We supply prosthetic workshops with hands, sockets and electrodes. They need a left myoelectric hand on a bench stand, to show to patients, try electrodes and train with before a fitting.

1. Volume is 120 a year. The maker is a small prosthetics workshop. It has no hardened moulding tools, and one fitter builds each hand at a bench.
2. Adult size: at most 220 mm from wrist to middle fingertip, and 105 mm across the knuckles. On its stand it is at most 350 mm high, on a foot of at most 130 mm.
3. Mass is 580 g, stand included.
4. Each finger moves on its own. The thumb bends, and also swings between a side grip and facing the fingers. Any full stroke takes under 1 s unloaded.
5. Grip: 7 N at a long finger, 10 mm from its end; 27 N near the top of its first segment; 12 N at the thumb's pad. Each fingertip and the thumb hold 0.3 kg.
6. A grip holds without current and when the supply fails. Nothing moves when the supply returns.
7. Someone caught in a dead hand gets free without tools, with at most 70 N on a fingertip. An open fingertip that is knocked toward the palm gives way and comes back.
8. The wrist is set by hand. It turns all round and holds 2 N m. It tilts at least 15° forward and back, and holds 2.5 N m there.
9. Supply is 7.4 V from two lithium cells fused at 8 A, with a peak of 52 W. Our 3.6 mm lead ends in a latched Micro-Fit 3.0 plug, two rows of three. It also carries two active electrodes and a one-wire serial link.
10. It is used indoors and dry. It stands free for showing, and takes M4 screws from the bench for loaded trials.
11. The fingertips' gripping surfaces wear, and must come off without opening a finger.

---

**What a fingertip asks of a knuckle**

I start with a long finger of 39 mm from knuckle to middle joint and 53 mm from there to the tip, with the last joint left out. If one drive closes both joints at the same rate, a force at the tip loads the drive through both levers. At 10 mm from the end these are 82 mm and 43 mm. So 7 N asks 7 × 0.125 = 0.87 N m of the knuckle. The 27 N on the first segment acts at 28.5 mm and asks 0.77 N m. The open finger is the worst case, because curling shortens the first lever.

At the thumb's pad the levers add up to 102 mm when the thumb is straight, so 12 N asks 1.22 N m.

**Six drives in one adult hand**

Independent fingers and a thumb with two motions mean six drives. A motor inside each finger would leave the palm free. But an N20 gearmotor with encoder is 32 mm long and its face sits 13 mm from the wheel's axis, which makes 45 mm. The middle joint is already at 39 mm. The four finger drives therefore stand in the palm below the knuckles, and the swing drive lies across the heel. The thumb's own phalanx is 51 mm long, so its bending motor fits in there.

The fingers stand at 21.5 mm pitch. Each drive has a fork 10.6 mm wide at the knuckle, and 10 mm aluminium brackets fill the gaps. This gives about 91 mm across the knuckles.

**Holding a grip with no current**

Spur or bevel gears would pass more torque, but each axis would then need a brake. A one-start worm can hold by itself. With module 0.7 and a pitch diameter of 8.4 mm its lead angle is 4.76°, and the thread locks from a friction of tan 4.76° × cos 20° = 0.078. I reckon with 0.085 for greased bronze on steel. That margin is thin, though the journals and the motor's gearbox add drag.

The price is efficiency, which I take as 40%. At the 1.3 A limit the 100:1 motor gives 0.143 × 1.3 / 1.5 = 0.124 N m. A 20-tooth wheel turns that into 0.99 N m at the knuckle. Sixteen teeth would give 0.79 N m, too little. Thirty would slow the finger to 78°/s, and 90° would take 1.15 s. Twenty teeth give 118°/s and 0.76 s.

The thumb's bending takes the 150:1 motor: 1.48 N m and 78°/s, so 60° in 0.77 s. The swing uses the finger's motor, with 92° in 0.78 s. Its axis is upright, so a load hung on the thumb only turns it once the wrist is tilted. Even then 0.3 kg at 84 mm is at most 0.25 N m, a quarter of its peak.

All six drives use the same wheel, worm and milled aluminium housing. The thumb's tooth force is 1.48 / 0.007 = 211 N. It goes into a 5 × 10 × 4 mm thrust ball bearing rated 800 N. The worm is hardened 420 steel on two 5 mm journals in phosphor bronze. The motor's D shaft floats in it and gives torque only.

**Letting go**

A worm that holds is also a trap. Two 304 steel levers carry each joint's torque, and one hollow brass pin, 2 mm outside and 1.2 mm inside, joins them to the wheel. It has two shear planes of 2.01 mm² at a radius of 4.1 mm. With brass at 235 MPa it parts at about 3.9 N m. That is 31 N at an open long fingertip. The closed little finger is the stiffest to open, at 3.9 / 0.069 = 56 N. Renewing the pin means opening the finger, and the wheel and its levers stay a reamed set. I accept that for a rare event.

For the outer joint I compare a rigid link with a line. A link is simpler to set, but it passes a knock on the fingertip straight to the worm. A 0.8 mm braided UHMWPE line, doubled, only pulls. It crosses from the back of the knuckle to the front of the middle joint over equal drums of 4.9 mm radius, so the joint follows 1:1. A spring opens it. A knocked fingertip slackens the line, folds and returns. A screw under the fingertip cover sets the line.

**Skin and skeleton**

A 3 mm plate of 6061-T6, cut by laser, carries the finger drives, brackets, board and covers. Beside its window at least 20 mm of width is left. So 2.5 N m gives at most 2.5 / (20 × 3² / 6 mm³) = 83 MPa, against a yield of about 240 MPa.

Covers, finger segments and thumb are sintered PA12. It needs no tools, and it allows hollow shapes with bosses and lead grooves. Bores that need a close fit are reamed. Finger pieces lie on their sides in the machine, so bending runs along the layers. Fingertips, palm pad and thumb pad are moulded silicone. A fingertip cover is keyed by two screw heads and pulls off. The thumb's pad has a tongue, held by two screws from the side. A plain pin at its lower end would lie hidden under the cheeks of the thumb's tip, and a new pad would mean opening the tip. So that end has a screw too, and a notch in the right cheek leaves its head free. The stand is a PETG print with a 1.6 mm wall.

**A wrist set by hand**

Turning is a friction clutch. Six disc springs, nested in pairs, draw an aluminium flange onto the nylon ring with about 490 N. At a friction of 0.19, on mean radii of 17.3 and 7.6 mm, this holds about 2.3 N m. If the springs slip first on their own inner edges, at about 5.3 mm, it is 2.1 N m. Shims take up wear.

A clutch for the tilt would slip under a loaded hand, so a pin locks it upright and at 20° each way. At 12 mm from the hinge, 2.5 N m puts 208 N on the pin, or 41 MPa in shear. Stops at 25.7° lie beyond the outer holes, so the pin always finds them.

**Leads, assembly, service**

The board lies before the chassis, with its sockets facing back through the window. One six-core lead runs to each motor. The thumb's hangs in a small loop for the swing. Each bridge limits its motor to 1.3 A. Six stalled motors would draw 6 × 1.3² × 5 Ω = 50.7 W, and the logic adds 1.1 W. Motors that still turn at their limit take more, so the controller powers at most four drives at once.

Each finger is built with its drive as a module, and two M2 screws hold it to the chassis. Then come brackets, board, wrist, palm cover and heel. The thumb slides in from the side with its swing drive, the axle goes in from below, and the back shell closes the hand. For service a finger comes off as a module, once the covers and its brackets are away.

**Against the brief**

- Size: met. 198 mm from wrist disc to fingertip, 91 mm across the knuckles, 301 mm high, 115 mm foot.
- Mass: missed. I estimate 663 g, of which the palm with its five drives is 346 g. I see no cheap way to save 83 g, and a lighter stand would tip sooner: can the buyer accept 663 g?
- Separate motions: met. Strokes: met by calculation, 0.78 s at most.
- Grip: to be tested. At 40%, and without the line's friction, it is about 7.9 N at the fingertip, 35 N on the first segment and 14.5 N at the thumb. At 35% the fingertip would fall just short. The current limit must then rise to 1.4 A, which gives 7.5 N there and 48 W with four drives.
- 0.3 kg: to be tested, since the hold rests on the worm. It asks up to 0.37 N m of a knuckle, above the continuous 0.29 N m, so lifting it is short work.
- Holding without current, and a quiet return of the supply: to be tested. The counts are saved when the supply breaks, and power-up commands no motion. If a grip creeps open, the worm needs a larger pitch diameter, and the housing changes with it.
- Getting free: to be tested, 56 N at worst. Should the pin prove too strong, its hole is made wider. Knocked fingertip: met. The spring gives 7 N mm open and 22 N mm folded, and the outer segment's weight, some 10 g at 25 mm, asks 2.5 N mm.
- Wrist turn: 2.1 to 2.3 N m, to be tested. Below 2 N m it takes stronger disc springs. It has no end stop, so the lead is unplugged before a full turn. Tilt: 20° is met. 2.5 N m isn't shown yet: pin and plate bear it, but the nylon yoke round the lock's bush and at its two inserts must be worked out before release. If it is too weak, the yoke is milled from aluminium.
- Supply: met by calculation, and the given plug fits. Its six contacts take plus and minus, the serial link, both electrodes' signals and their ground. Six stalled motors with the logic would take 51.8 W, but six that reach their limit while still turning would miss the 52 W for a moment. Freshly charged, the two cells give 8.4 V, and 6 × 8.4 V × 1.3 A = 66 W. With at most four drives powered at once it is 4 × 8.4 V × 1.3 A + 1.1 W = 45 W. The price is that a grip with five or six closes in two steps, about 0.8 s later.
- Standing: met for showing. I expect it to tip at about 18°, and bent forward to carry only about 0.5 kg, so loaded trials use the three M4 inserts in the foot.
- Indoor use: met. The joints are open, so it must stay dry and clean.
- Fingertip surfaces: met. The four covers pull off, and the thumb's pad comes off after two screws that are reached from outside.
- 120 a year without hardened tools: met. Only the silicone is moulded. One fitter can build it at a bench, with screws, pressed pins, glue, solder and heat-set inserts.

design.py (build123d, millimetres) builds the pieces and their assembly, and ends with product, the parts list, where each made piece names the folder of its shop programs. Its other words: bodies: what moves as one, the first standing still; joins: how the copies of a body hold; joints: a tree, each at 0 in the pose drawn; stops: copies that meet at the end of a range; couples: gears, screws, belts and cables; springs: their two ends; cables: drawn only; order: each copy with the way it comes from, and how far; show: about six seconds of the product at work; yearly: how many are made in a year; spec: the ratings, loads, sizes and flows of such a product; drives: what moves each axis; tools: tool points with their payload; tolerances: datums, sizes and fits that matter, by piece. Part 1 of 4:

FILE: design.py
"""Left myoelectric hand on its bench stand: six worm drives, tendon-coupled outer joints, a wrist set by hand."""

import functools
import math
from bisect import bisect
from itertools import accumulate

from build123d import *


# ---------------------------------------------------------------- pose, in degrees from the open hand
FINGERS = ("index", "middle", "ring", "little")
FINGER_POSE = (42, 33, 42, 50)
SWING_POSE, THUMB_POSE = 88, 29
FINGER_RANGE, SWING_RANGE, THUMB_RANGE = 90, 92, 60
WRIST_LOCKS, WRIST_STOP = 20, 25.7  # the wrist locks upright and 20 each way, and runs on until the disc's rim meets the ring's

# ---------------------------------------------------------------- worm drive, one for each of the six axes
# Its frame: X along the axle, Y toward the worm, Z along the worm and away from the motor.
MODULE, TEETH, PRESSURE, BACKLASH = 0.7, 20, 20, 0.04
TOOTH_GAIN = 0.25  # the bronze teeth are so much thicker than usual, and the hardened thread so much thinner
WORM_D = 12 * MODULE  # pitch diameter; the lead angle of 4.8 degrees holds a grip without current
LEAD = math.pi * MODULE
LEAD_ANGLE = math.degrees(math.atan(MODULE / WORM_D))
WHEEL_R, WHEEL_W, WHEEL_BORE = MODULE * TEETH / 2, 5, 3.03
WHEEL_RIM, THROAT_R, WHEEL_GAPS, TRIM_D = WHEEL_R + 1.5 * MODULE, 4, range(63, 190, 360 // TEETH), 2.5  # only the seven teeth that mesh are kept
CENTRES = WHEEL_R + WORM_D / 2
WORM_TIP, WORM_ROOT = WORM_D + 2 * MODULE, WORM_D - 2.5 * MODULE
WORM_HUB, THREAD_HALF, JOURNAL, JOURNAL_PLAY, END_PLAY = 6.5, 3.6, 5, 0.02, 0.1
PIN_D, AXLE_D, AXLE_L, PRESS = 2, 3, 11, 0.02
HUB_D, HUB_L, HUB_PLAY = 4.6, 8.3, 0.02  # the wheel's hub centres the levers, and its turned ends alone touch the fork
# One hollow brass pin takes the wheel's torque to the levers. It shears at 3.9 N m (31 N on an open fingertip, 560 N on teeth and thrust bearing),
# and the link then swings free on the hub. A stop on the press sets it 0.2 below the levers' faces.
# Its hole is drilled small in each piece, and reamed through the wheel and both levers together, as they sit on the hub; the three then stay a set.
PIN_CIRCLE, PIN_ANGLE, PIN_PILOT, SHEAR_BORE, SHEAR_L = 4.1, -120, 1.7, 1.2, 7.6
FORK_W, FORK_GAP, FORK_R, FORK_ROUND = 10.6, 8.4, 3.5, 3
BLOCK_W, BLOCK_FRONT, BLOCK_BACK, BLOCK_TOP, BLOCK_EDGE = 14.4, 2.8, 16.2, 4.8, 1  # the block's shoulders stay 0.3 behind the chassis, so that only the foot seats
FLOOR, MOTOR_Z, WORM_ROOM, DRIVER_WAY, HEAD_SINK = -10.6, -13, 10.1, 3.2, 1
WHEEL_SLOT, POCKET_BACK, POCKET_FLOOR, POCKET_ROUND = WHEEL_W + 0.3, 6.3, -8.8, 1.5  # the pocket's back wall keeps the tendon from the worm
FOOT_BACK, FOOT_END, FOOT_SCREWS = -0.5, -22, (-15.2, -19.6)
BRIDGE_T, BRIDGE_PILOT, BRIDGE_TAP, BRIDGE_EAR, BRIDGE_FRONT = 1.2, 1, 4, 1.5, 7.6
BRIDGE_SCREWS = [(s * 5.7, CENTRES - s * 3) for s in (1, -1)]
GUARD_T, GUARD_R, GUARD_HALF, GUARD_BEND, GUARD_TIP = 0.5, 8.35, 2.2, 30, 2.5  # a strip over each knuckle's teeth, which the bent finger would lay bare
SIDE_SCREW, ROPE_HOLE, ROPE_BORE, ROPE_MOUTH = (14.2, -4), (2.95, 5.2), 1.5, 2.1
THRUST_D, THRUST_H, RACE_T, WASHER_T = 10, 4, 1.2, 1.5  # thrust ball bearing F5-10M, 5 x 10 x 4, on the washer that is the worm's inner bush
LEVER_T, LEVER_R, LEVER_END, LEVER_THREAD = 1.5, 6, 2.3, 1.6
LEVER_IN, LEVER_OUT = WHEEL_W / 2, WHEEL_W / 2 + LEVER_T
STOP_REACH, STOP_TOP, STOP_ROUND = 7.3, 8, 0.3  # a lever's heel, with a buttress on each side of the tendon's groove
STOP_HEEL = ((0, 0), (LEVER_R, 0), (LEVER_R, BLOCK_TOP, STOP_ROUND), (STOP_REACH, BLOCK_TOP), (STOP_REACH, 5.8), (5, STOP_TOP), (2, STOP_TOP), (0, LEVER_R))  # as it lies on the housing when the joint is open
FIT, LEAD_IN, SMALL_LEAD_IN = 0.2, 0.3, 0.15  # room beside a printed face; chamfers of bores
# N20 gearmotor: face 12 x 10, two M1.6 threads 9 apart, boss 4, D shaft 3 x 2.5
MOTOR_W, MOTOR_H, GEARBOX_L, CAN_L, MOTOR_L, MAGNET_D = 12, 10, 9, 15, 32, 7.6
MOTOR_SCREWS, MOTOR_BOSS, BOSS_PLAY, SHAFT_D, SHAFT_FLAT, SHAFT_L = (-4.5, 4.5), 4, 0.03, 3, 2.5, 10
SHAFT_PLAY = 0.1  # the shaft floats in the worm and gives it torque only
ENCODER_Z = MOTOR_Z - GEARBOX_L - CAN_L - 2.5
MOTOR_VOLTS, STALL_AMPS, IDLE_AMPS, LIMIT_AMPS = 6, 1.5, 0.1, 1.3
GEARBOX, THUMB_GEARBOX = (100, 0.143, 322), (150, 0.214, 215)  # ratio, N m at stall and rpm at 6 V
SUPPLY_VOLTS, DRIVER_OHMS = 7.4, 0.6 + 0.4  # two lithium cells; H-bridge and resettable fuse
WORM_YIELD = 0.4  # greased thread and journals at a friction of 0.085, with the thrust on balls

# ---------------------------------------------------------------- fingers: Z toward the tip, -Y the gripping side
KNUCKLE_Y, INDEX_AT, FINGER_PITCH, SPLAY, KNUCKLE_STEPS = 9.5, (-27.3, 207), 21.5, 2, (3.4, -3, -3.5)
OPEN_LEAN, TIP_LEAN = -10, 8  # the open first phalanx leans back, the outer one forward from it
LONG, SHORT = 39, 33  # knuckle to middle joint
LONG_TIP, SHORT_TIP = 53, 47  # middle joint to fingertip
TONGUE_HALF, CORE_HALF, CHEEK_HALF, FRONT, BACK = 3.6, 4.8, 8.2, -8.2, 7.8
APRON_IN, APRON_SWEEP, CORE_FOOT, GRIP_FOOT, GRIP_GAP = 6.9, (112, 145), 9, 11.5, 10.5
CHEEK_FOOT, CHEEK_EDGE, JOINT_R, JOINT_PIN_L = 15, 2.4, 7, 14
CHEEK_SCREWS, CHEEK_SEAT = ((-1.4, 17.8), (-3.4, 23)), 6.3
CORE_SCREW, CORE_SEAT = (4.4, 13), 7  # behind the axis, and below the middle joint
CHEEK_NOTCH, GRIP_NOTCH = (-6, 17.2, 2.6), (1.2, 2.4, 0.6)
LEVER_BACK = 0.8
GUARD_ROOM, SPREADER = (9.45, -44, 45), (9, 11.5)  # the core's hollow for the guard; the wedge that holds the strands clear of it, from its knee to its top
KNURL_PITCH, KNURL_H = 1.5, 0.45
ROPE_D, DRUM_R, WEB_HALF, PHALANX_HALF = 0.8, 4.9, 1.2, 4.6  # braided UHMWPE line, 600 N; equal drums: the middle joint follows 1:1
ROPE_R, ROPE_X, DRUM_X = DRUM_R + ROPE_D / 2 + 0.05, 3.4, 2.9  # the line's middle on the outer phalanx, and the foot of its drum's sloping flank
TRACK_W, TRACK_DEPTH, TRACK_ANGLES, TRACK_RUN, TRACK_SPUR = 1.5, 0.9, (70, 212), 8, 2.8  # the line's groove in a finger lever
EYE_D, EYE_BORE, EYE_L = 3.8, 2.2, 3  # the eyelet that gathers both strands
# The tendon's adjuster is a bar nut in a window of the outer phalanx; the back's flange closes that window to a frame
BARREL_L, BARREL_T, BARREL_H, BARREL_HOLE, BARREL_AT, BARREL_TOP = 9, 3, 5, 1, (3.1, 12), 19.5
ADJUSTER_Z, ADJUSTER_HEAD, ADJUSTER_WASHER, BONE_BACK, STOPPER_D = 22, 1.6, (4, 1.7, 0.3), 6.3, 2.2
SPRING_D, SPRING_WIRE, SPRING_ROOM = 3.5, 0.45, 3.9  # return springs, 2 N when open and 5.5 N when closed
THUMB_SPRING_D, THUMB_SPRING_WIRE, THUMB_SPRING_ROOM = 3, 0.4, 3.4  # 1.9 N and 4.9 N
SPRING_FREE, SPRING_COILS = (20, 20, 20, 16.5, 22.4), (32, 32, 32, 24, 44)  # index to little finger, thumb; lengths count inside the hooks
SPRING_FOOT, SPRING_ARM, SPRING_ANGLE, SPRING_SLOT = (4.7, 11.3), 5.3, 146, -2.3
SPRING_RELIEF = 30  # degrees by which the floor of the spring's slot rises toward the front, so that the folded joint clears the coils
CAP_FOOT, CAP_SLANT, CAP_SCREW, CAP_HOLE = 11, 16, (-0.4, 17), 4
CAP_RIB, CAP_RIB_PITCH, CAP_RIB_HALF = 0.55, 1.7, 4.2

# ---------------------------------------------------------------- knuckle brackets and chassis
CHASSIS_T = 3
CHASSIS_Y = KNUCKLE_Y + FOOT_BACK
CHASSIS_BACK = CHASSIS_Y + CHASSIS_T
BRACKET_W, END_BRACKET_W, BRACKET_HEIGHTS = 10, 7.6, (208, 210, 208, 203.5, 199.5)
BRACKET_FOOT, BRACKET_TOP, BRACKET_FRONT, BRACKET_BROW, BRACKET_ROUND, BRACKET_KNEE = -15.5, 11, -11.8, -7.6, 6.5, -5
BRACKET_SCREWS, BRACKET_SEAT, BRACKET_RECESS = (-7, 5), -5.5, 4.4
TOE_L, TOE_TOP, TOE_BACK, TOE_ROUND, BRACKET_SHOULDER = 10.5, -12, -5.5, 1.5, 3
BRACKET_LAND, BRACKET_SEAM = 0.8, (0.6, 0.6)  # a seam runs beside the finger: its width and depth
# the rim of the hand: z, thumb side, little-finger side
RIM = ((110, -25.5, 25.5), (118, -31.8, 30.5), (126, -36, 34.5), (140, -39.2, 40.6), (154, -40.1, 44.7), (170, -40.1, 47.6), (186, -40.1, 49.3))
WINDOW, WINDOW_Z, WINDOW_BAY = (54, 35), 146.5, (-12, 18.5, 177)

# ---------------------------------------------------------------- covers and pad
WALL, SEAM = 1.6, 0.2
PALM_Y, PALM_FULL = -6.3, (2.2, 2.6, 3, 3.6, 4, 4, 4)
BACK_Y, BACK_FULL = (26.5, 24, 22.8, 23.6, 28.8, 29.6, 29.6), (2, 2.2, 2.6, 3.6, 6, 7, 7)
ARCH_AT, ARCH_R, ARCH_EDGE = (-12, 60), 160.6, 5  # the back shell's top follows the knuckles
FLANK_R, FLANK_ANGLE, FLANK_GAP = 45, 58, 0.6  # the back shell falls away round the little finger's drive
PAD_APEX, PAD_TILT, PAD_SLOPE, PAD_FLAT = (-13, -21.5, 163), (-95.5, 11), 0.39, 2
PAD_T, RIB_PITCH, RIB_H, PAD_REACH = 2.8, 3.3, 0.7, 72
PAD_OUTLINE = ((-37.5, 166), (37, 149.5), (44, 181.8), (21.5, 186.2), (17.5, 189.3), (4, 190.2), (0.5, 192.8), (-16.5, 192.8), (-20, 190.8), (-37.5, 190.5))
PAD_SCREWS = ((-28, -4.1, 186), (33.5, -10, 179))
PAD_STUDS, STUD_D, STUD_L, BARB_D, BARB_L = ((-24, 168), (2, 163), (27, 157.5)), 3, 3, 3.8, 1.6
COVER_CLEAR, COVER_RECESS = {2: 2.4, 2.5: 2.9}, 4.4  # ISO 273 medium, for the printed covers' screws, which stand up to 91 apart; the recess for an M2 head
PALM_SCREWS, PALM_SEAT = ((45.4, 177), (-35.5, 174)), 0
RIM_GAP = 4  # the rim round the pad is open where the first screw's recess meets it
BACK_SCREWS, BACK_SEAT = ((-16.7, 176), (23.8, 177), (-13, 124.5), (13, 124.5)), 21
HEEL_ROWS = ((110.2, -25.5, 25.5, -26.3, 2), (119, -30, 26, -27, 2.4), (131, -34, 26.5, -27.8, 3), (139, -35, 27, -26.5, 2.8), (147, -35, 29, -22.5, 2.4), (158, -35, 30, -15, 2.2))
HEEL_BAND = ((-35.5, 165.3), (-35.5, 153), (10, 141.5), (34.5, 142), (36.6, 149.3))
HEEL_WALL, HEEL_BOSS, HEEL_TOP_SCREW = 2.6, 8, (7, -16.3, 152)
HEEL_SCREWS, HEEL_CORNER_SCREW = ((30.5, -13, 146.3), (22.5, -13, 116.3), (-20.5, -13, 114.5)), (-31.5, -8, 161)
HATCH_X, HATCH_T, HATCH_SIDE, HATCH_SCREW, HATCH_CAP = 23.4, 1.2, (-17.8, -8.5, 121.4, 135.5), (-15.2, 123.6), (-11.8, 128.5, 4.6, 28.5)  # over the swing motor's lead
# The inlet is a Micro-Fit 3.0, two rows of three, with its latch to the back
INLET_AT, INLET_BODY, INLET_L, INLET_EARS = (-40, 17.6, 144), (7, 10), 14, 13
CATCH, CATCH_W, LATCH_W, LATCH_T = (3.4, 6, 0.8), 2, 3.6, 1  # the catch's ramp: from, to, height
LEAD_D, LEAD_WAY, LEAD_Z = 2.2, 2.6, 119.7  # a motor's round six-core lead, and the groove for the thumb's
LEAD_FLARE, LEAD_ENTRIES = 30, (0, 0, 3, 0, 0, 0)  # a lead slants away from its encoder's magnet, and enters its plug so far off the middle
LEAD_WINDOW, LEAD_WINDOW_X = (16, 7, 2), 2  # here the thumb's lead goes behind the palm cover, short of the swing motor's magnet

# ---------------------------------------------------------------- thumb
SWING_AT = (-25.5, -22.6, 131)
THUMB_OUT, THUMB_Z = 20, 139.5  # its flexion axis, from the swing axis and from the floor
THUMB_OPEN, THUMB_TIP_LEAN = 49, -28  # the motor's rise above level, and the tip's angle to it, when open
SHELF, SHELF_ROUND, LUG, LUG_ROUND, SCOOP_X, SCOOP_R = (116, 123.5), 3, (152.4, 158), 3.8, -11.6, 14.3
SWING_AXLE_L, SWING_AXLE_TOP, SWING_PIN_DEPTH = 45, 155.5, 11
BASE_FOOT, BASE_NECK, BASE_TOP, BASE_LUG, BASE_BACK = 124.5, 138.7, 152, 5.5, 7.6
THUMB_HALF, DRUM_IN, PLATE_IN, PLATE_OUT, PIN_SEAT, TIP_OUT = 9, 9.25, 10.3, 13.4, 11.3, 12.8
BASE_SEAT, BASE_PLATE_R = 11.8, 11
THUMB_DRUM_R, THUMB_FLANGE_R, THUMB_GROOVE = 7.5, 9.3, (10.05, 11.05)  # the thumb's line runs 1.8 deep between a flange and its plate
BASE_GROOVE, TIP_GROOVE, KNOT_ANGLE, KNOT_D, LINE_WAY = (-140, 0), (-170, -50), -158, 2.6, 1.3
CROSSING, TENSION_HALF, TENSION_DEPTH, TENSION_SET = (0.5, 12.3), 3.5, 3.5, 1  # where the line crosses the tip, and a set screw bends it tight
SWING_PINS = ((-3.2, 10), (3.2, 10))
THUMB_LEVER_SCREWS = ((15.5, 7.3), (15.5, 1.9))
LEVER_RELIEF_AT, LEVER_RELIEF_R = (4.9, 10.1), 4  # a hollow in the thumb lever's edge clears the housing when the thumb is closed
BASE_SCREWS = ((9.7, -6), (9.7, -12.3))
THUMB_JOINT, THUMB_ROOT_R, THUMB_END_R, THUMB_HEEL, THUMB_EDGE = (9.6, 50), 8.6, 9.6, (14.5, -5.9, 3.5), 3
THUMB_GRIP = ((-6.4, 13), (-8.2, 15), (-3.4, 42), (-1.2, 44), (3, 44), (-3, 13))
LIP_Z = 12  # the lip between the levers' slot and the housing's foot ends here, 1 thick
THUMB_SPINE, SPINE_HALF = ((14, -4), (17.4, -4), (21.3, 15, 40), (22.4, 42.3), (14, 42.3)), 4.4
THUMB_SPRING_WAY = ((17.1, 15.5), (20.4, 15.5), (21.5, 42.3), (21.5, 60), (17.1, 60))  # closed toward the motor and under the spine
GRIP_TICKS, TICK_PITCH, TICK_SIZE, TICK_BACK = 14, 2.1, (0.8, 2.2), 3  # the ribs on the flank along the grip: thickness and length, and how far behind the front
THUMB_SCREWS, THUMB_SEAT, HEEL_SEAT = ((-0.2, 31.5), (4.3, 46.6)), 6.5, 8.2  # the shells' screws go in from the left, clear of the motor
THUMB_LEAD_X, STEADY_AT, STEADY_SEAT, STEADY_L = 6.55, (13.8, 36.2), 8.2, 2.5  # a short screw steadies the motor's tail
THUMB_WIRE = ((4.6, 41), (4, 27), (-1, 12), (-3.2, 2), (-2, -4), (3, -9.5))
THUMB_SPRING_FOOT, SPRING_FORK, SPRING_FORK_HALF = (18.8, 18), (10.5, 4, 45, 92), 3.8  # the fork: radius, width, angles of its root and of its pin
NOSE_AT, NOSE_SLANT = (-12.5, 3), 16  # the flat that the pad sits on
NOSE_ROWS = ((-2, 9.2, 23.5), (12, 9.2, 17.5), (26, 8.7, 10.5), (42, 7.6, 5.2))  # along, half width, depth
THUMB_PAD_ROWS = ((5, 7.6, 4.4), (14, 8.6, 6.6), (26, 8.4, 8), (42, 7.2, 6.4))
PIMPLE_PITCH, PIMPLE_H = 2.2, 0.6
PAD_KEY = (9, 37.5, 2.5, (5.8, 4.2))  # from, to, half width and depths of the pad's tongue
TONGUE_SCREW, TONGUE_NOTCH_R = (12, 3.3), 2  # holds the tongue's lower end; the notch in the right cheek, through which it is reached
PAD_STEP, NOSE_PIT = (19, 1.1), (37.3, 4.1, 2.6)  # the seam steps down over the pad's lower end; the second recess beside the nose's screw
TIP_SCREWS, TIP_SEAT, TIP_CHEEK_IN, NOSE_SCREW = ((-0.8, 16.6), (-1.8, 22)), 9, 7, (34.6, 2.4)
PIVOT_D, PIVOT_HEAD, PIVOT_HEAD_H, PIVOT_RECESS, PIVOT_ROUND = 2.94, 5.6, 1.6, 7.6, 1.2
PIVOT_SOCKET, PIVOT_THREAD, PIVOT_WASHER = (2, 1.2), 4.5, (5, 1.7, 0.3)  # a hexagon key holds the head while a screw goes into the far end

# ---------------------------------------------------------------- wrist and stand
WRIST_D, STAND_H, RING_TOP, DISC_Z, PALM_Z = 54, 80, 92, 103.5, 110
STAND_SIDE = ((57.5, 0), (56, 14), (50, 44), (41, 68), (34, 76.5), (30, STAND_H))
STAND_WALL, SKIRT_D, SKIRT_Z, STAND_SCREW_Z = 1.6, 32, 62, 69
FOOT_CIRCLE, FOOT_LUG, FOOT_INSERT = 49.5, (10, 9, 21), (5, 8, 4)  # three M4 inserts, by which it is screwed to a bench
DISH_D, DISH_Z, SPIGOT_D, FLANGE_D, FLANGE_TOP = 47.5, 85.2, 10, 39, 87.7
# The wrist's turn is a friction clutch: three nested pairs of disc springs draw the flange's rim onto the dish with 490 N, which holds 2.3 N m
# They work on the flat part of their curve, where 0.1 mm changes the force by 12 N. Shims under the end washer set their height, and come out to take up wear.
FRICTION_D, CLUTCH_D, CLUTCH_Z, CLUTCH_WASHER, END_WASHER = 30, 21, 76, (20, 10.5, 2), (15, 5.3, 1)
DISC_SPRING, DISC_RISE, DISC_PAIRS = (20, 10.2, 0.5), 0.65 - 0.45, 3  # DIN 2093 C 20, each pressed by 0.45
SHIM, SHIMS = (10, 5, 0.2), 3  # DIN 988
PAIR_H = 2 * DISC_SPRING[2] + DISC_RISE
STACK_FOOT = CLUTCH_Z - CLUTCH_WASHER[2] - DISC_PAIRS * PAIR_H
SPIGOT_END, SPIGOT_SHANK, SPIGOT_THREAD = STACK_FOOT + SHIMS * SHIM[2], SPIGOT_D - 0.04, 10
HINGE_Z, HINGE_D, HINGE_BORE, HINGE_L, KNUCKLE_HALF, KNUCKLE_R, SECTOR_R, SECTOR_END = 97, 4, 3.98, 35, 9.5, 5, 14.6, 47
KNUCKLE_HOLE = (7, 92, 6)  # lightens the knuckle
HINGE_RELIEF = (4.1, 11)  # the pin is pressed into the knuckle's last 8 mm and turns in the yoke
LOCK_R, LOCK_ANGLE, LOCK_D, LOCK_DEPTH, LOCK_TRAVEL = 12, 14, 2.6, 4.5, 3.2
LOCK_PLAY, LOCK_TIP_PLAY = 0.02, 0.06  # in the bush, and in the sector's holes
LOCK_TIP, LOCK_COLLAR, LOCK_STEM, LOCK_TAIL, LOCK_FLOOR, LOCK_END = 2.8, (4, 3.4), 2.8, 2.2, 19.5, 25
BUSH_D, BUSH_FLANGE, BUSH_LEAD = 5.5, (6.5, 0.8), (1, 1.6)  # it guides the lock pin at collar and tail
LOCK_SPRING_D, LOCK_SPRING_WIRE, LOCK_SPRING_FREE, LOCK_SPRING_COILS = 3.7, 0.35, 8.3, 5
YOKE_FRONT, YOKE_BACK, YOKE_FOOT, YOKE_TOP, YOKE_PILOT, PILOT_BACK, PILOT_ROUND = -6.3, 16, 90, 106.5, 20, 13.3, 2.6
YOKE_HALF, YOKE_WAIST, KNOB_X, YOKE_ROOM = 23.5, 17, 21.2, 0.4
KNOB_SIDE = ((-0.3, 92, 3), (14.5, 99, 6), (18, 102, 3), (18, 108.5, 2.6), (12.5, 108.5, 2.6), (12.5, 103.2, 1), (-0.3, 103.2, 4))
BUTTON_AT, BUTTON_D, BUTTON_NECK, BUTTON_X = (9, 98.5), 10, 6, (26.6, 27.9)  # the boss on the knob
BUTTON_NOTCH, KNOB_SEAM = (10.2, 13, 98.6, 102, 0.6), (102.4, 0.6, 0.4)  # front and back, foot and top, depth; height, width, depth
YOKE_SCREWS, DISC_SCREWS = ((-15.3, 2.2), (15.3, 2.2)), ((-8.5, 115.3), (8.5, 115.3))
UPSTAND, UPSTAND_ROOT, DISC_EDGE = (15, 17, 120), 1.5, 1  # the tab for the chassis: half width, back, top; the round at its root
CUTTER_R, SECTOR_WINDOW = 2.5, (11.5, -1.5, 11.7)  # the disc's inside corners; the window in which the lock's sector swings
RING_POCKET, DISC_POCKET = (18.5, 24.6, 2.8), (24.5, -8.5, 5.3)  # they lighten the ring from below and the disc from above
WRIST_COVER_T, WRIST_SCREWS = 2.4, ((-20.6, 100.7), (20.6, 100.7), (-14.2, 94), (14.2, 94))

# ---------------------------------------------------------------- electrics
BOARD_W, BOARD_H, BOARD_T, BOARD_Z, SPACER_L = 52, 54, 1.6, 147.5, 3
BOARD_HOLES = [(x, y) for x in (-22.5, 22.5) for y in (-23.5, 23.5)]
BOARD_NOTCH, BOARD_NOTCH_Y = (7, 14.6), 1  # way for the plugs of the thumb's two leads
SOCKETS = ((-16.3, -10.5), (0, -10.5), (16.3, -10.5), (-16.3, 12.5), (0, 12.5), (16.3, 12.5))
SOCKET_OF = (0, 1, 2, 5, 4, 3)  # which of them each drive is plugged into
PH_W, PH_T, PH_H = 13.9, 4.5, 6  # JST PH, six ways
SUPPLY_PADS = ((-22.5, -1.2), (-22.5, -5.8))  # plus and minus
LINK_PADS = [(-23.6 + 3.6 * k, 7.2) for k in range(4)]  # serial link, the signals' ground, and the two electrodes' signals
POWER_CORE_D, SIGNAL_CORE_D, SUPPLY_LEAD_D = 1.3, 0.65, 3.6  # two cores of 0.5 mm2 and four of 0.06 in ETFE bundle to 2.6, under a jacket of 0.5
PLUG_SIZE, PLUG_L, BENCH_PLUG = (8.6, 13), 11, (-97, -40)
BENCH_LEAD = ((-62, 139.5), (-74, 129), (-84, 113), (-90, 90), (-94, 62), (-97, 36))
CLEAR = {1.6: 1.8, 2: 2.2, 3: 3.4}  # clearance holes
TAP_DRILL = {1.6: 1.25, 3: 2.5, 5: 4.2}
PILOT, SMALL_PILOT, INSERT_D, INSERT_L = 1.6, 1.3, 4, 5
NYLON_PRESS, NYLON_SLIP, END_FLOAT = 0.03, 0.03, 0.4  # reamed holes in sintered nylon; room along a pin for printed lengths


# ================================================================ features
def polar(radius, angle):
    """A place (Y, Z) beside a hinge, with the angle counted from Z toward Y."""
    return radius * math.sin(math.radians(angle)), radius * math.cos(math.radians(angle))


def block(x0, x1, y0, y1, z0, z1, mode=Mode.ADD):
    with Locations(((x0 + x1) / 2, (y0 + y1) / 2, (z0 + z1) / 2)):
        Box(abs(x1 - x0), abs(y1 - y0), abs(z1 - z0), mode=mode)


def rod(d, start, end, mode=Mode.ADD):
    way = Vector(end) - Vector(start)
    with Locations(Plane(origin=start, z_dir=way)):
        Cylinder(d / 2, way.length, align=(Align.CENTER, Align.CENTER, Align.MIN), mode=mode)


def bore(d, start, end):
    rod(d, start, end, Mode.SUBTRACT)


def led_bore(d, start, end, lead=LEAD_IN):
    """A bore with a chamfer where its pin enters, at start."""
    bore(d, start, end)
    with Locations(Plane(origin=start, z_dir=Vector(end) - Vector(start))):
        Cone(d / 2 + lead, d / 2, lead, align=(Align.CENTER, Align.CENTER, Align.MIN), mode=Mode.SUBTRACT)


def across(sketch, x0, x1, mode=Mode.ADD):
    """Extrudes a sketch of (Y, Z) from x0 to x1."""
    extrude(Plane.YZ.offset(x0) * sketch, amount=x1 - x0, dir=(1, 0, 0), mode=mode)


def through(sketch, y0, y1, mode=Mode.ADD):
    """Extrudes a sketch of (X, Z) from y0 to y1."""
    extrude(Plane.XZ.offset(-y0) * sketch, amount=y1 - y0, dir=(0, 1, 0), mode=mode)


def upward(sketch, z0, z1, mode=Mode.ADD):
    extrude(Plane.XY.offset(z0) * sketch, amount=z1 - z0, dir=(0, 0, 1), mode=mode)


def outline(*corners):
    """A polygon; a corner (u, v, r) is rounded."""
    turning = sum(a[0] * b[1] - a[1] * b[0] for a, b in zip(corners, corners[1:] + corners[:1]))
    with BuildSketch() as sketch:
        Polygon(*[c[:2] for c in (corners if turning > 0 else corners[::-1])], align=None)
        for corner in corners:
            if len(corner) > 2:
                fillet(sketch.vertices().sort_by_distance((*corner[:2], 0))[0], corner[2])
    return sketch.sketch


def both_sides(*corners):
    """A polygon of corners and of their mirror images about u = 0."""
    return outline(*corners, *[(-u, *rest) for u, *rest in corners[::-1]])


def belt(*circles):
    """The outline of a belt round circles (u, v, r), listed counter-clockwise."""
    count = len(circles)
    normals = []
    for a, b in zip(circles, circles[1:] + circles[:1]):
        normals.append(math.atan2(b[1] - a[1], b[0] - a[0]) - math.acos((a[2] - b[2]) / math.dist(a[:2], b[:2])))
    on = lambda c, t: (c[0] + c[2] * math.cos(t), c[1] + c[2] * math.sin(t))
    with BuildSketch() as sketch:
        with BuildLine():
            for k, circle in enumerate(circles):
                first, last = normals[k - 1], normals[k]
                ThreePointArc(on(circle, first), on(circle, first + (last - first) % math.tau / 2), on(circle, last))
                Line(on(circle, last), on(circles[(k + 1) % count], last))
        make_face()
    return sketch.sketch


def sector(inner, outer, first, last):
    with BuildSketch() as sketch:
        with BuildLine():
            for radius in (inner, outer):
                ThreePointArc(*[polar(radius, a) for a in (first, (first + last) / 2, last)])
            for angle in (first, last):
                Line(polar(inner, angle), polar(outer, angle))
        make_face()
    return sketch.sketch


def arc_slot(radius, width, first, last):
    """What a round cutter leaves along an arc."""
    with BuildSketch() as sketch:
        add(sector(radius - width / 2, radius + width / 2, first, last))
        with Locations(polar(radius, first), polar(radius, last)):
            Circle(width / 2)
    return sketch.sketch


def grown(sketch, amount):
    with BuildSketch() as larger:
        add(sketch)
        offset(amount=amount)
    return larger.sketch


def turned(*corners):
    """Revolves a profile of (radius, z) about Z."""
    revolve(Plane.XZ * outline(*corners), Axis.Z)


def mirrored(piece):
    with BuildPart() as part:
        add(piece)
        mirror(about=Plane.YZ, mode=Mode.REPLACE)
    return part.part


def section(z, x0, x1, y0, y1, n, mid):
    """The outline across Z: x0 to x1 wide at y = mid, y0 to y1 deep. n: 2 an ellipse, 4 nearly square. It is flat on a side where y is mid."""
    x, half, edges = (x0 + x1) / 2, (x1 - x0) / 2, []
    for deep in (y1 - mid, y0 - mid):
        if abs(deep) < 1e-6:
            edges.append(Edge.make_line((x1, mid, z), (x0, mid, z)))
            continue
        turns = [k * math.pi / 400 for k in range(401)]
        rise = [abs(math.sin(t)) ** (2 / n) if 0 < k < 400 else 0 for k, t in enumerate(turns)]
        fine = [Vector(x + half * math.copysign(abs(math.cos(t)) ** (2 / n), math.cos(t)), mid + deep * r, z) for t, r in zip(turns, rise)]
        run = [0, *accumulate((b - a).length for a, b in zip(fine, fine[1:]))]
        spots = [(bisect(run, s := run[-1] * k / 16) - 1, s) for k in range(1, 16)]
        points = [fine[0], *(fine[i] + (fine[i + 1] - fine[i]) * ((s - run[i]) / (run[i + 1] - run[i])) for i, s in spots), fine[-1]]
        ways = [Vector(0, way * deep, 0).normalized() * (run[-1] / 16) for way in (1, -1)]
        edges.append(Edge.make_spline(points, ways, parameters=list(range(17)), scale=False))
    return Wire(edges)


def domed(row, depth):
    """Rows that close a body over depth, from its end at row inward."""
    z, x0, x1, y0, y1, n, mid = row
    x = (x0 + x1) / 2
    return [(z + depth * (1 - math.sqrt(1 - f * f)), x + (x0 - x) * f, x + (x1 - x) * f, mid + (y0 - mid) * f, mid + (y1 - mid) * f, 2 + (n - 2) * f, mid) for f in (0.15, 0.3, 0.45, 0.6, 0.72, 0.83, 0.92, 0.98, 1)]


def sculpted(rows, start=0, end=0, count=20):
    """A smooth solid along Z through rows (z, x0, x1, y0, y1, n, mid); start and end are the depths of domed ends."""
    rows = list(rows)
    if start:
        rows[:1] = domed(rows[0], start)
    if end:
        rows[-1:] = domed(rows[-1], -end)[::-1]
    steps = [math.hypot(b[0] - a[0], max(abs(v - u) for u, v in zip(a[1:5], b[1:5]))) for a, b in zip(rows, rows[1:])]
    rates = [[(v - u) / h for u, v in zip(a, b)] for a, b, h in zip(rows, rows[1:], steps)]
    slopes = [rates[0], *([2 * p * q / (p + q) if p * q > 0 else 0 for p, q in zip(a, b)] for a, b in zip(rates, rates[1:])), rates[-1]]
    wires = []
    for i in range(count):
        s, k = i * sum(steps) / (count - 1), 0
        while k < len(steps) - 1 and s > steps[k]:
            s, k = s - steps[k], k + 1
        t, h = s / steps[k], steps[k]
        wires.append(section(*[(1 + 2 * t) * (1 - t) ** 2 * a + t * (1 - t) ** 2 * h * p + t * t * (3 - 2 * t) * b + t * t * (t - 1) * h * q for a, b, p, q in zip(rows[k], rows[k + 1], slopes[k], slopes[k + 1])]))
    return Solid.make_loft(wires)


def knurl(columns, rows):
    """Small pyramids in staggered rows, standing on z = 0."""
    places = [((i - (columns - 1 - j % 2) / 2) * KNURL_PITCH, (j - (rows - 1) / 2) * KNURL_PITCH * 0.85) for j in range(rows) for i in range(columns - j % 2)]
    with BuildPart() as stud:
        with BuildSketch(Plane.XY.offset(-0.1)):
            RegularPolygon(0.48 * KNURL_PITCH, 4)
        extrude(amount=KNURL_H + 0.1, taper=30)
    return [Pos(*p) * stud.part for p in places]


# ================================================================ where the links lie
def knuckle_frames():
    frames = [Pos(INDEX_AT[0], KNUCKLE_Y, INDEX_AT[1])]
    for step in KNUCKLE_STEPS:
        frames.append(frames[-1] * Rot(0, SPLAY / 2, 0) * Pos(FINGER_PITCH, 0, step) * Rot(0, SPLAY / 2, 0))
    return frames


KNUCKLES = knuckle_frames()
END_OFFSET = (AXLE_L + END_BRACKET_W) / 2 + 0.15
BRACKETS = [KNUCKLES[0] * Pos(-END_OFFSET, 0, 0), *[k * Rot(0, SPLAY / 2, 0) * Pos(FINGER_PITCH / 2, 0, 0) for k in KNUCKLES[:3]], KNUCKLES[3] * Pos(END_OFFSET, 0, 0)]
BRACKETS = [b * Pos(0, 0, z - b.position.Z) for b, z in zip(BRACKETS, BRACKET_HEIGHTS)]
BRACKET_WIDTHS = (END_BRACKET_W, BRACKET_W, BRACKET_W, BRACKET_W, END_BRACKET_W)
SWING = Location(Plane(origin=SWING_AT, x_dir=(0, 0, 1), z_dir=(-1, 0, 0)))
PAD_FRAME = Pos(PAD_APEX) * Rot(PAD_TILT[0], 0, 0) * Rot(0, PAD_TILT[1], 0)
NOSE_FRAME = Pos(0, *NOSE_AT) * Rot(-NOSE_SLANT, 0, 0)
BOARD = Pos(0, CHASSIS_Y - SPACER_L - BOARD_T, BOARD_Z) * Rot(-90, 0, 0)
LOCK_Y, LOCK_Z = polar(LOCK_R, 90 - LOCK_ANGLE)[0], HINGE_Z + polar(LOCK_R, 90 - LOCK_ANGLE)[1]


def at(frame, *point):
    return tuple((frame * Pos(*point)).position)


def way(frame, *direction):
    return tuple(Vector(at(frame, *direction)) - frame.position)


def seen_from_front(frame, points):
    return [at(frame, x, 0, z)[::2] for x, z in points]


# ================================================================ worm drive
def pocket_front():
    """The pocket for wheel and levers, as (X, Z)."""
    half = FORK_GAP / 2
    return outline((-half, POCKET_FLOOR, POCKET_ROUND), (half, POCKET_FLOOR, POCKET_ROUND), (half, BLOCK_TOP + 6), (-half, BLOCK_TOP + 6))


def make_worm_housing():
    with BuildPart() as part:
        block(-BLOCK_W / 2, BLOCK_W / 2, BLOCK_FRONT, BLOCK_BACK, MOTOR_Z, BLOCK_TOP)
        chamfer(part.edges().filter_by(Axis.Z).group_by(Axis.Y)[-1], BLOCK_EDGE)
        across(outline((-FORK_R, FOOT_END), (FOOT_BACK, FOOT_END), (FOOT_BACK, MOTOR_Z), (BLOCK_FRONT, MOTOR_Z), (BLOCK_FRONT, BLOCK_TOP), (-FORK_R, BLOCK_TOP, FORK_ROUND)), -FORK_W / 2, FORK_W / 2)
        through(pocket_front(), -FORK_R, POCKET_BACK, Mode.SUBTRACT)
        block(-WHEEL_SLOT / 2, WHEEL_SLOT / 2, 0, CENTRES, POCKET_FLOOR, BLOCK_TOP, Mode.SUBTRACT)
        block(-WHEEL_SLOT / 2, WHEEL_SLOT / 2, CENTRES, BLOCK_BACK, FLOOR, BLOCK_TOP, Mode.SUBTRACT)  # the worm is greased from here
        bore(WORM_ROOM, (0, CENTRES, FLOOR), (0, CENTRES, BLOCK_TOP))  # centres the washer and the bridge
        bore(MOTOR_BOSS + BOSS_PLAY, (0, CENTRES, MOTOR_Z), (0, CENTRES, FLOOR))  # centres the N20's boss
        for x in MOTOR_SCREWS:
            bore(DRIVER_WAY, (x, CENTRES, FLOOR - HEAD_SINK), (x, CENTRES, BLOCK_TOP))
            bore(CLEAR[1.6], (x, CENTRES, MOTOR_Z), (x, CENTRES, FLOOR))
        for x, y in BRIDGE_SCREWS:
            bore(1.6, (x, y, BLOCK_TOP - BRIDGE_TAP), (x, y, BLOCK_TOP))
            bore(TAP_DRILL[1.6], (x, y, BLOCK_TOP - BRIDGE_TAP - 1), (x, y, BLOCK_TOP))
        for side in (-1, 1):
            x, y = side * ROPE_HOLE[0], ROPE_HOLE[1]
            led_bore(ROPE_BORE, (x, y, MOTOR_Z), (x, y, POCKET_FLOOR + POCKET_ROUND), (ROPE_MOUTH - ROPE_BORE) / 2)  # the tendon's bight
        for z in FOOT_SCREWS:
            bore(CLEAR[2], (0, -FORK_R, z), (0, FOOT_BACK, z))
        for side in (-1, 1):
            led_bore(AXLE_D - PRESS, (side * FORK_W / 2, 0, 0), (0, 0, 0), SMALL_LEAD_IN)
        bore(1.6, (-BLOCK_W / 2, *SIDE_SCREW), (BLOCK_W / 2, *SIDE_SCREW))  # M1.6, for the thumb's shells
    return part.part


THRUST_Z, WORM_TOP = FLOOR + WASHER_T, BLOCK_TOP + BRIDGE_T
WORM_FOOT, WORM_COLLAR, WORM_SHOULDER, JOURNAL_D = FLOOR + FIT, THRUST_Z + THRUST_H, BLOCK_TOP - BRIDGE_PILOT - END_PLAY, JOURNAL - JOURNAL_PLAY
GROOVE_TIP = LEAD / 2 - 2.5 * MODULE * math.tan(math.radians(PRESSURE)) + BACKLASH + TOOTH_GAIN
WORM_SIDE = [(d / 2, z) for d, z in ((JOURNAL_D - 2 * SMALL_LEAD_IN, WORM_TOP), (JOURNAL_D, WORM_TOP - SMALL_LEAD_IN), (JOURNAL_D, WORM_SHOULDER), (WORM_HUB, WORM_SHOULDER), (WORM_HUB, THREAD_HALF),
                                     (WORM_TIP, THREAD_HALF - MODULE), (WORM_TIP, MODULE - THREAD_HALF), (WORM_HUB, -THREAD_HALF), (WORM_HUB, WORM_COLLAR), (JOURNAL_D, WORM_COLLAR),
                                     (JOURNAL_D, WORM_FOOT + SMALL_LEAD_IN), (JOURNAL_D - 2 * SMALL_LEAD_IN, WORM_FOOT))]
WHEEL_PIN = polar(PIN_CIRCLE, PIN_ANGLE)
WHEEL_TRIM = (WHEEL_GAPS[-1] + 180 / TEETH - 360, WHEEL_GAPS[0] - 180 / TEETH)


def shaft_hole():
    """For the N20's D shaft, with its flat to +Y."""
    with BuildSketch() as sketch:
        Circle((SHAFT_D + SHAFT_PLAY) / 2)
        with Locations((0, SHAFT_FLAT + (SHAFT_PLAY - SHAFT_D) / 2)):
            Rectangle(2 * SHAFT_D, SHAFT_D, align=(Align.CENTER, Align.MIN), mode=Mode.SUBTRACT)
    return sketch.sketch


def make_worm():
    tip, root = WORM_TIP / 2, WORM_ROOT / 2
    mouth = GROOVE_TIP / 2 + (tip + 0.2 - root) * math.tan(math.radians(PRESSURE))
    first = -2.75 * LEAD  # one right-hand start, whose groove faces the wheel at z = 0
    with BuildPart() as groove:
        with BuildLine() as path:
            Helix(LEAD, LEAD, root, center=(0, 0, first))
        with BuildSketch(Plane.XZ):
            Polygon((root, first - GROOVE_TIP / 2), (tip + 0.2, first - mouth), (tip + 0.2, first + mouth), (root, first + GROOVE_TIP / 2), align=None)
        sweep(path=path.line, is_frenet=True)
    with BuildPart() as part:
        turned((0, WORM_TOP), *WORM_SIDE, (0, WORM_FOOT))
        for turn in range(5):
            add(groove.part.moved(Pos(0, 0, turn * LEAD)), mode=Mode.SUBTRACT)
        upward(shaft_hole(), WORM_FOOT, WORM_TOP, Mode.SUBTRACT)
    return part.part


def swept_by_hob(across_face, radius, side):
    """The edge of a gap of the wheel: how far round a hob of the worm's own size sweeps, as it rolls through at that place on the face."""
    reach, angles = WORM_D / 2 + 1.25 * MODULE, []
    for turn in (k / 400 for k in range(-240, 241)):
        depth = CENTRES - radius * math.cos(turn)
        if (r := math.hypot(across_face, depth)) <= reach:
            flank = side * (LEAD / 4 + (BACKLASH - TOOTH_GAIN) / 2 - (r - WORM_D / 2) * math.tan(math.radians(PRESSURE))) + LEAD * math.atan2(across_face, depth) / math.tau
            angles.append(side * turn - side * (radius * math.sin(turn) - flank) / WHEEL_R)
    return radius * math.cos(max(angles)), side * radius * math.sin(max(angles))


def tooth_gap():
    """One gap of the wheel, on +X. It wraps round the worm, so that the flanks touch along a line."""
    with BuildPart() as gap:
        for z in ((WHEEL_W + FIT) * k / 4 for k in range(-2, 3)):
            root = CENTRES - math.sqrt((WORM_D / 2 + 1.25 * MODULE) ** 2 - z * z) + 0.01
            flanks = [[swept_by_hob(z, root + (WHEEL_RIM + FIT - root) * f, side) for f in (0, 0.12, 0.3, 0.5, 0.75, 1)] for side in (-1, 1)]
            with BuildSketch(Plane.XY.offset(z)):
                with BuildLine():
                    for flank in flanks:
                        Spline(*flank)
                    for end in (0, -1):
                        Line(flanks[0][end], flanks[1][end])
                make_face()
        loft()
    return gap.part


def make_worm_wheel():
    half = WHEEL_W / 2
    with BuildPart() as part:
        Cylinder(WHEEL_RIM, WHEEL_W)
        Torus(WHEEL_R + MODULE + THROAT_R, THROAT_R, mode=Mode.SUBTRACT)
        upward(arc_slot(LEVER_R + TRIM_D / 2, TRIM_D, *WHEEL_TRIM), -half, half, Mode.SUBTRACT)
        gap = tooth_gap()
        for angle in WHEEL_GAPS:
            add(Rot(0, 0, 90 - angle) * gap, mode=Mode.SUBTRACT)
        r, end = (HUB_D - HUB_PLAY) / 2, HUB_L / 2
        turned((0, -end), (r, -end), (r, end), (0, end))
        led_bore(WHEEL_BORE, (0, 0, end), (0, 0, -end), SMALL_LEAD_IN)
        bore(PIN_D - PRESS, (*WHEEL_PIN, half), (*WHEEL_PIN, -half))
    return part.part


def make_wheel_pin():
    r, hole = PIN_D / 2, SHEAR_BORE / 2
    with BuildPart() as part:
        turned((hole, 0), (r, 0), (r, SHEAR_L - SMALL_LEAD_IN), (r - SMALL_LEAD_IN, SHEAR_L), (hole, SHEAR_L))
    return part.part


def ears_and_eye():
    eye = (0, CENTRES, (WORM_ROOM - JOURNAL_PLAY) / 2)
    return belt((*BRIDGE_SCREWS[0], BRIDGE_EAR), eye, (*BRIDGE_SCREWS[1], BRIDGE_EAR), eye)


def bridge_plan(with_ears):
    """The bridge's flange, or the pilot under it; both are cut away in front, for the wheel and the levers' heels."""
    notch = FORK_GAP / 2 + 0.1 if with_ears else BLOCK_W
    with BuildSketch() as sketch:
        if with_ears:
            add(ears_and_eye())
        else:
            with Locations((0, CENTRES)):
                Circle((WORM_ROOM - JOURNAL_PLAY) / 2)
        add(outline((-BLOCK_W, 0), (notch, 0), (notch, BRIDGE_FRONT, 0.8), (-BLOCK_W, BRIDGE_FRONT)), mode=Mode.SUBTRACT)
    return sketch.sketch


def make_worm_bridge():
    with BuildPart() as part:
        upward(bridge_plan(True), 0, BRIDGE_T)
        upward(bridge_plan(False), -BRIDGE_PILOT, 0)
        led_bore(JOURNAL, (0, CENTRES, -BRIDGE_PILOT), (0, CENTRES, BRIDGE_T), SMALL_LEAD_IN)
        with Locations(*BRIDGE_SCREWS):
            Hole(CLEAR[1.6] / 2)
    return part.part


def guard_line(above):
    """The corners (Y, Z) of the guard's underside, or of a face so far above it, from its foot to its tip."""
    r, z, bend = GUARD_R + above, WORM_TOP + above, math.radians(GUARD_BEND)
    knees = [polar(r / math.cos(bend / 2), s * GUARD_BEND / 2) for s in (1, -1)]
    tip = Vector(polar(r, -GUARD_BEND)) + Vector(polar(GUARD_TIP - GUARD_R * math.tan(bend / 2), -GUARD_BEND - 90))
    return [(BLOCK_BACK + 1, z), ((r - z * math.cos(bend)) / math.sin(bend), z), *knees, (tip.X, tip.Y)]


def guard_plan(end):
    """The guard's foot, which lies on the bridge, with its tongue out to y = end."""
    with BuildSketch() as sketch:
        add(bridge_plan(True))
        add(outline((-GUARD_HALF, end), (GUARD_HALF, end), (GUARD_HALF, CENTRES), (-GUARD_HALF, CENTRES)))
        with Locations((0, CENTRES)):
            Circle(JOURNAL / 2 + FIT, mode=Mode.SUBTRACT)
        with Locations(*BRIDGE_SCREWS):
            Circle(CLEAR[1.6] / 2, mode=Mode.SUBTRACT)
    return sketch.sketch


def make_wheel_guard():
    inner, outer = (GUARD_T,), (2 * GUARD_T,)
    under = [(*p, *r) for p, r in zip(guard_line(0), ((), outer, inner, inner, ()))]
    over = [(*p, *r) for p, r in zip(guard_line(GUARD_T), ((), inner, outer, outer, ()))]
    with BuildPart() as part:
        across(outline(*under, *over[::-1]), -BLOCK_W, BLOCK_W)
        upward(guard_plan(-GUARD_R), 0, 2 * GUARD_R, Mode.INTERSECT)
    return part.part


def make_thrust_washer():
    with BuildPart() as part:
        add(make_sleeve(WORM_ROOM - JOURNAL_PLAY, JOURNAL, WASHER_T))
        led_bore(JOURNAL, (0, 0, WASHER_T), (0, 0, 0), SMALL_LEAD_IN)
    return part.part


# How far the wheel is turned on each kind of lever: all six drives use the same teeth
SWING_TURN, THUMB_TURN = OPEN_LEAN, OPEN_LEAN - THUMB_OPEN - 90


def wheel_pin(turn):
    return polar(PIN_CIRCLE, PIN_ANGLE - turn)


def lever_outline(arm, turn):
    with BuildSketch() as sketch:
        Circle(LEVER_R)
        add(arm)
        add(Rot(0, 0, turn - OPEN_LEAN) * outline(*STOP_HEEL))
    return sketch.sketch

def finger_lever_outline():
    (y0, z0), (y1, z1) = CHEEK_SCREWS
    return lever_outline(belt((LEVER_BACK - 3.1, 1, 3.1), (y0, z0, LEVER_BACK - y0), (y1, z1, LEVER_END)), 0)


def thumb_lever_outline():
    with BuildSketch() as arm:
        add(belt((0, 0, DRUM_R), *[(y, z, LEVER_END) for y, z in THUMB_LEVER_SCREWS[::-1]]))
        with Locations(LEVER_RELIEF_AT):
            Circle(LEVER_RELIEF_R, mode=Mode.SUBTRACT)
    return lever_outline(arm.sketch, THUMB_TURN)


def swing_lever_outline():
    return lever_outline(belt((0, 0, DRUM_R), *[(y, z, LEVER_END) for y, z in SWING_PINS[::-1]]), SWING_TURN)


def lever(shape, turn, holes, d):
    with BuildPart() as part:
        extrude(shape, amount=LEVER_T, dir=(0, 0, 1))
        for place, size in (((0, 0), HUB_D), (wheel_pin(turn), PIN_D - PRESS)):
            led_bore(size, (*place, LEVER_T), (*place, 0), SMALL_LEAD_IN)
        with Locations(*holes):
            Hole(d / 2)
    return part.part


TRACK_R = DRUM_R + TRACK_W / 2
TRACK_ENDS = [Vector(polar(TRACK_R, TRACK_ANGLES[0])) + Vector(polar(run, TRACK_ANGLES[0] - 90)) for run in (0, TRACK_RUN)]
SPUR_END = TRACK_ENDS[0] + Vector(polar(TRACK_SPUR, OPEN_LEAN))  # a spur of the groove leaves its outer wall a blunt end under the heel


def make_finger_lever(inner_face=0):
    """The groove in its inner face is the tendon's drum; the wheel closes its open side."""
    with BuildPart() as part:
        add(lever(finger_lever_outline(), 0, CHEEK_SCREWS, LEVER_THREAD))
        runs = [belt(*[(end.X, end.Y, TRACK_W / 2) for end in ends]) for ends in (TRACK_ENDS, (TRACK_ENDS[0], SPUR_END))]
        for track in (arc_slot(TRACK_R, TRACK_W, *TRACK_ANGLES), *runs):
            upward(track, inner_face - TRACK_DEPTH, inner_face + TRACK_DEPTH, Mode.SUBTRACT)
    return part.part


def make_left_finger_lever():
    return make_finger_lever(LEVER_T)


def make_thumb_lever():
    return lever(thumb_lever_outline(), THUMB_TURN, THUMB_LEVER_SCREWS, LEVER_THREAD)


def make_swing_lever():
    return lever(swing_lever_outline(), SWING_TURN, SWING_PINS, PIN_D - PRESS)


# ================================================================ fingers
def rope_y(z, length):
    """The tendon crosses from the back of the knuckle to the front of the middle joint."""
    return (length / 2 - z) * math.tan(math.asin((2 * DRUM_R + ROPE_D) / length))


def grip_height(length):
    return length - GRIP_GAP + (length == SHORT)


def core_screw(length):
    return CORE_SCREW[0], length - CORE_SCREW[1]


def eye_frame(length):
    """At the eyelet's upper mouth, with Z along the tendon."""
    z = grip_height(length) - 0.6
    return Pos(0, rope_y(z, length), z) * Rot(math.degrees(math.atan(rope_y(0, length) * 2 / length)), 0, 0)


def make_phalanx_core(length=LONG):
    grip_top, top, eye = grip_height(length), length - JOINT_R - 0.3, eye_frame(length)
    knee, wedge_top = SPREADER
    with BuildPart() as tendon_way:
        across(outline(*[(rope_y(z, length) + s, z) for z, s in ((APRON_IN - 2, -0.9), (APRON_IN - 2, 0.9), (grip_top, 0.9), (grip_top, -0.9))]), -CORE_HALF, CORE_HALF)
        through(both_sides((TONGUE_HALF, APRON_IN - 2), (TONGUE_HALF, wedge_top), (TONGUE_HALF - 0.6, wedge_top), (1.1, grip_top - EYE_L - 1), (1.1, grip_top)), FRONT, BACK, Mode.INTERSECT)
        through(both_sides((LEVER_IN, APRON_IN - 2), (LEVER_IN, knee, 3), (LEVER_IN - 0.6, wedge_top)), FRONT, BACK, Mode.SUBTRACT)
    with BuildPart() as part:
        across(outline((FRONT, 0), (-APRON_IN, 0), (-APRON_IN, APRON_IN), (LEVER_BACK, APRON_IN), (LEVER_BACK, CORE_FOOT), (BACK, CORE_FOOT, 2), (BACK, top), (FRONT, top)), -TONGUE_HALF, TONGUE_HALF)
        across(sector(APRON_IN, -FRONT, -APRON_SWEEP[0], -90), -TONGUE_HALF, TONGUE_HALF)  # the apron hides the wheel
        across(sector(APRON_IN, -FRONT, -APRON_SWEEP[1], -APRON_SWEEP[0]), -LEVER_IN, LEVER_IN)
        across(outline((-APRON_IN, 0), (0, 0), (0, APRON_IN), (-APRON_IN, APRON_IN)), -TONGUE_HALF, TONGUE_HALF)
        bore(2 * APRON_IN, (-CORE_HALF, 0, 0), (CORE_HALF, 0, 0))
        block(-CORE_HALF, CORE_HALF, FRONT, BACK, CHEEK_FOOT, top)
        through(outline((-TONGUE_HALF, GRIP_FOOT - 2), (TONGUE_HALF, GRIP_FOOT - 2), (CORE_HALF, GRIP_FOOT), (CORE_HALF, CHEEK_FOOT), (-CORE_HALF, CHEEK_FOOT), (-CORE_HALF, GRIP_FOOT)), FRONT, FRONT + 2.2)
        block(-CORE_HALF, CORE_HALF, FRONT, 0, grip_top, length, Mode.SUBTRACT)
        for side in (-1, 1):
            across(grown(finger_lever_outline(), 0.1), side * LEVER_IN, side * CORE_HALF, Mode.SUBTRACT)
        add(tendon_way.part, mode=Mode.SUBTRACT)
        bore(EYE_D - NYLON_PRESS, at(eye, 0, 0, -EYE_L), at(eye, 0, 0, EYE_L))
        across(sector(LEVER_R, *GUARD_ROOM), -LEVER_IN, LEVER_IN, Mode.SUBTRACT)
        bore(SPRING_ROOM, (0, SPRING_FOOT[0], APRON_IN), (0, SPRING_FOOT[0], length))
        upward(belt((0, 3.2, SPRING_ROOM / 2), (0, SPRING_FOOT[0], SPRING_ROOM / 2)), wedge_top, length, Mode.SUBTRACT)
        low, high = wedge_top, length / 2 + 1.5  # the ways of line and spring are one until there is room for a wall between them
        across(outline((rope_y(low, length), low), (SPRING_FOOT[0], low), (SPRING_FOOT[0], high), (rope_y(high, length), high)), -1.4, 1.4, Mode.SUBTRACT)
        bore(PIN_D - NYLON_PRESS, (-CORE_HALF, *SPRING_FOOT), (CORE_HALF, *SPRING_FOOT))
        for y, z in CHEEK_SCREWS:
            bore(CLEAR[LEVER_THREAD] + FIT, (-LEVER_IN, y, z), (LEVER_IN, y, z))  # room past the screws' tips
        bore(SMALL_PILOT, (-CORE_HALF, *core_screw(length)), (CORE_HALF, *core_screw(length)))
        wide, high, deep = GRIP_NOTCH
        through(belt((0, GRIP_FOOT - high + wide, wide / 2), (0, GRIP_FOOT, wide / 2)), FRONT, FRONT + deep, Mode.SUBTRACT)
        rows = int((grip_top - GRIP_FOOT) / (KNURL_PITCH * 0.85)) - 1
        with Locations(Plane(origin=(0, FRONT, (grip_top + GRIP_FOOT) / 2), x_dir=(1, 0, 0), z_dir=(0, -1, 0))):
            add(knurl(6, rows))
    return part.part


def make_right_cheek(length=LONG):
    with BuildPart() as part:
        with BuildSketch() as side:
            add(belt((FRONT + 3, CHEEK_FOOT + 3, 3), (BACK - 3, CHEEK_FOOT + 3, 3), (BACK - 5, length - 9, 5), (0, length, JOINT_R), (FRONT + 4, length - GRIP_GAP - 2, 4)))
        across(side.sketch, CORE_HALF, CHEEK_HALF)
        fillet(part.faces().sort_by(Axis.X)[-1].edges(), CHEEK_EDGE)
        for y, z in CHEEK_SCREWS:
            rod(2 * LEVER_END - 0.2, (LEVER_OUT, y, z), (CORE_HALF, y, z))
            bore(CLEAR[LEVER_THREAD], (LEVER_OUT, y, z), (CHEEK_HALF, y, z))
            bore(3.4, (CHEEK_SEAT, y, z), (CHEEK_HALF, y, z))
        bore(CLEAR[1.6], (CORE_HALF, *core_screw(length)), (CHEEK_HALF, *core_screw(length)))
        bore(3.1, (CORE_SEAT, *core_screw(length)), (CHEEK_HALF, *core_screw(length)))
        y, z, d = CHEEK_NOTCH
        bore(d, (CHEEK_SEAT, y, z), (CHEEK_HALF, y, z))
        led_bore(AXLE_D + 0.1, (CORE_HALF, 0, length), (JOINT_PIN_L / 2 + END_FLOAT, 0, length))
        bore(2, (CORE_HALF, 0, length), (CHEEK_HALF, 0, length))  # to push the pin out
    return part.part


def make_left_cheek(length=LONG):
    return mirrored(make_right_cheek(length))


def key_way():
    """The groove in the bone's back, for the adjuster and its key."""
    return belt(*[(0, y, ADJUSTER_WASHER[0] / 2 + FIT) for y in (BARREL_AT[0], JOINT_R)])


def finger_bone(tip):
    """What the fingertip cover slips over. A rib of the cover fills the groove, and keeps the adjuster on its seat when the line is slack."""
    with BuildPart() as part:
        for z, width, front, back in ((JOINT_R, 2 * PHALANX_HALF, -5.7, BONE_BACK), (BARREL_TOP + 0.5, 2 * PHALANX_HALF, -5.5, BONE_BACK), (tip - 4.5, 7.4, -5.5, -0.3)):
            with BuildSketch(Plane.XY.offset(z)):
                with Locations((0, (front + back) / 2)):
                    RectangleRounded(width, back - front, 1.6)
        loft(ruled=True)
        upward(key_way(), ADJUSTER_Z + ADJUSTER_WASHER[2] + ADJUSTER_HEAD + FIT, tip, Mode.SUBTRACT)
    return part.part
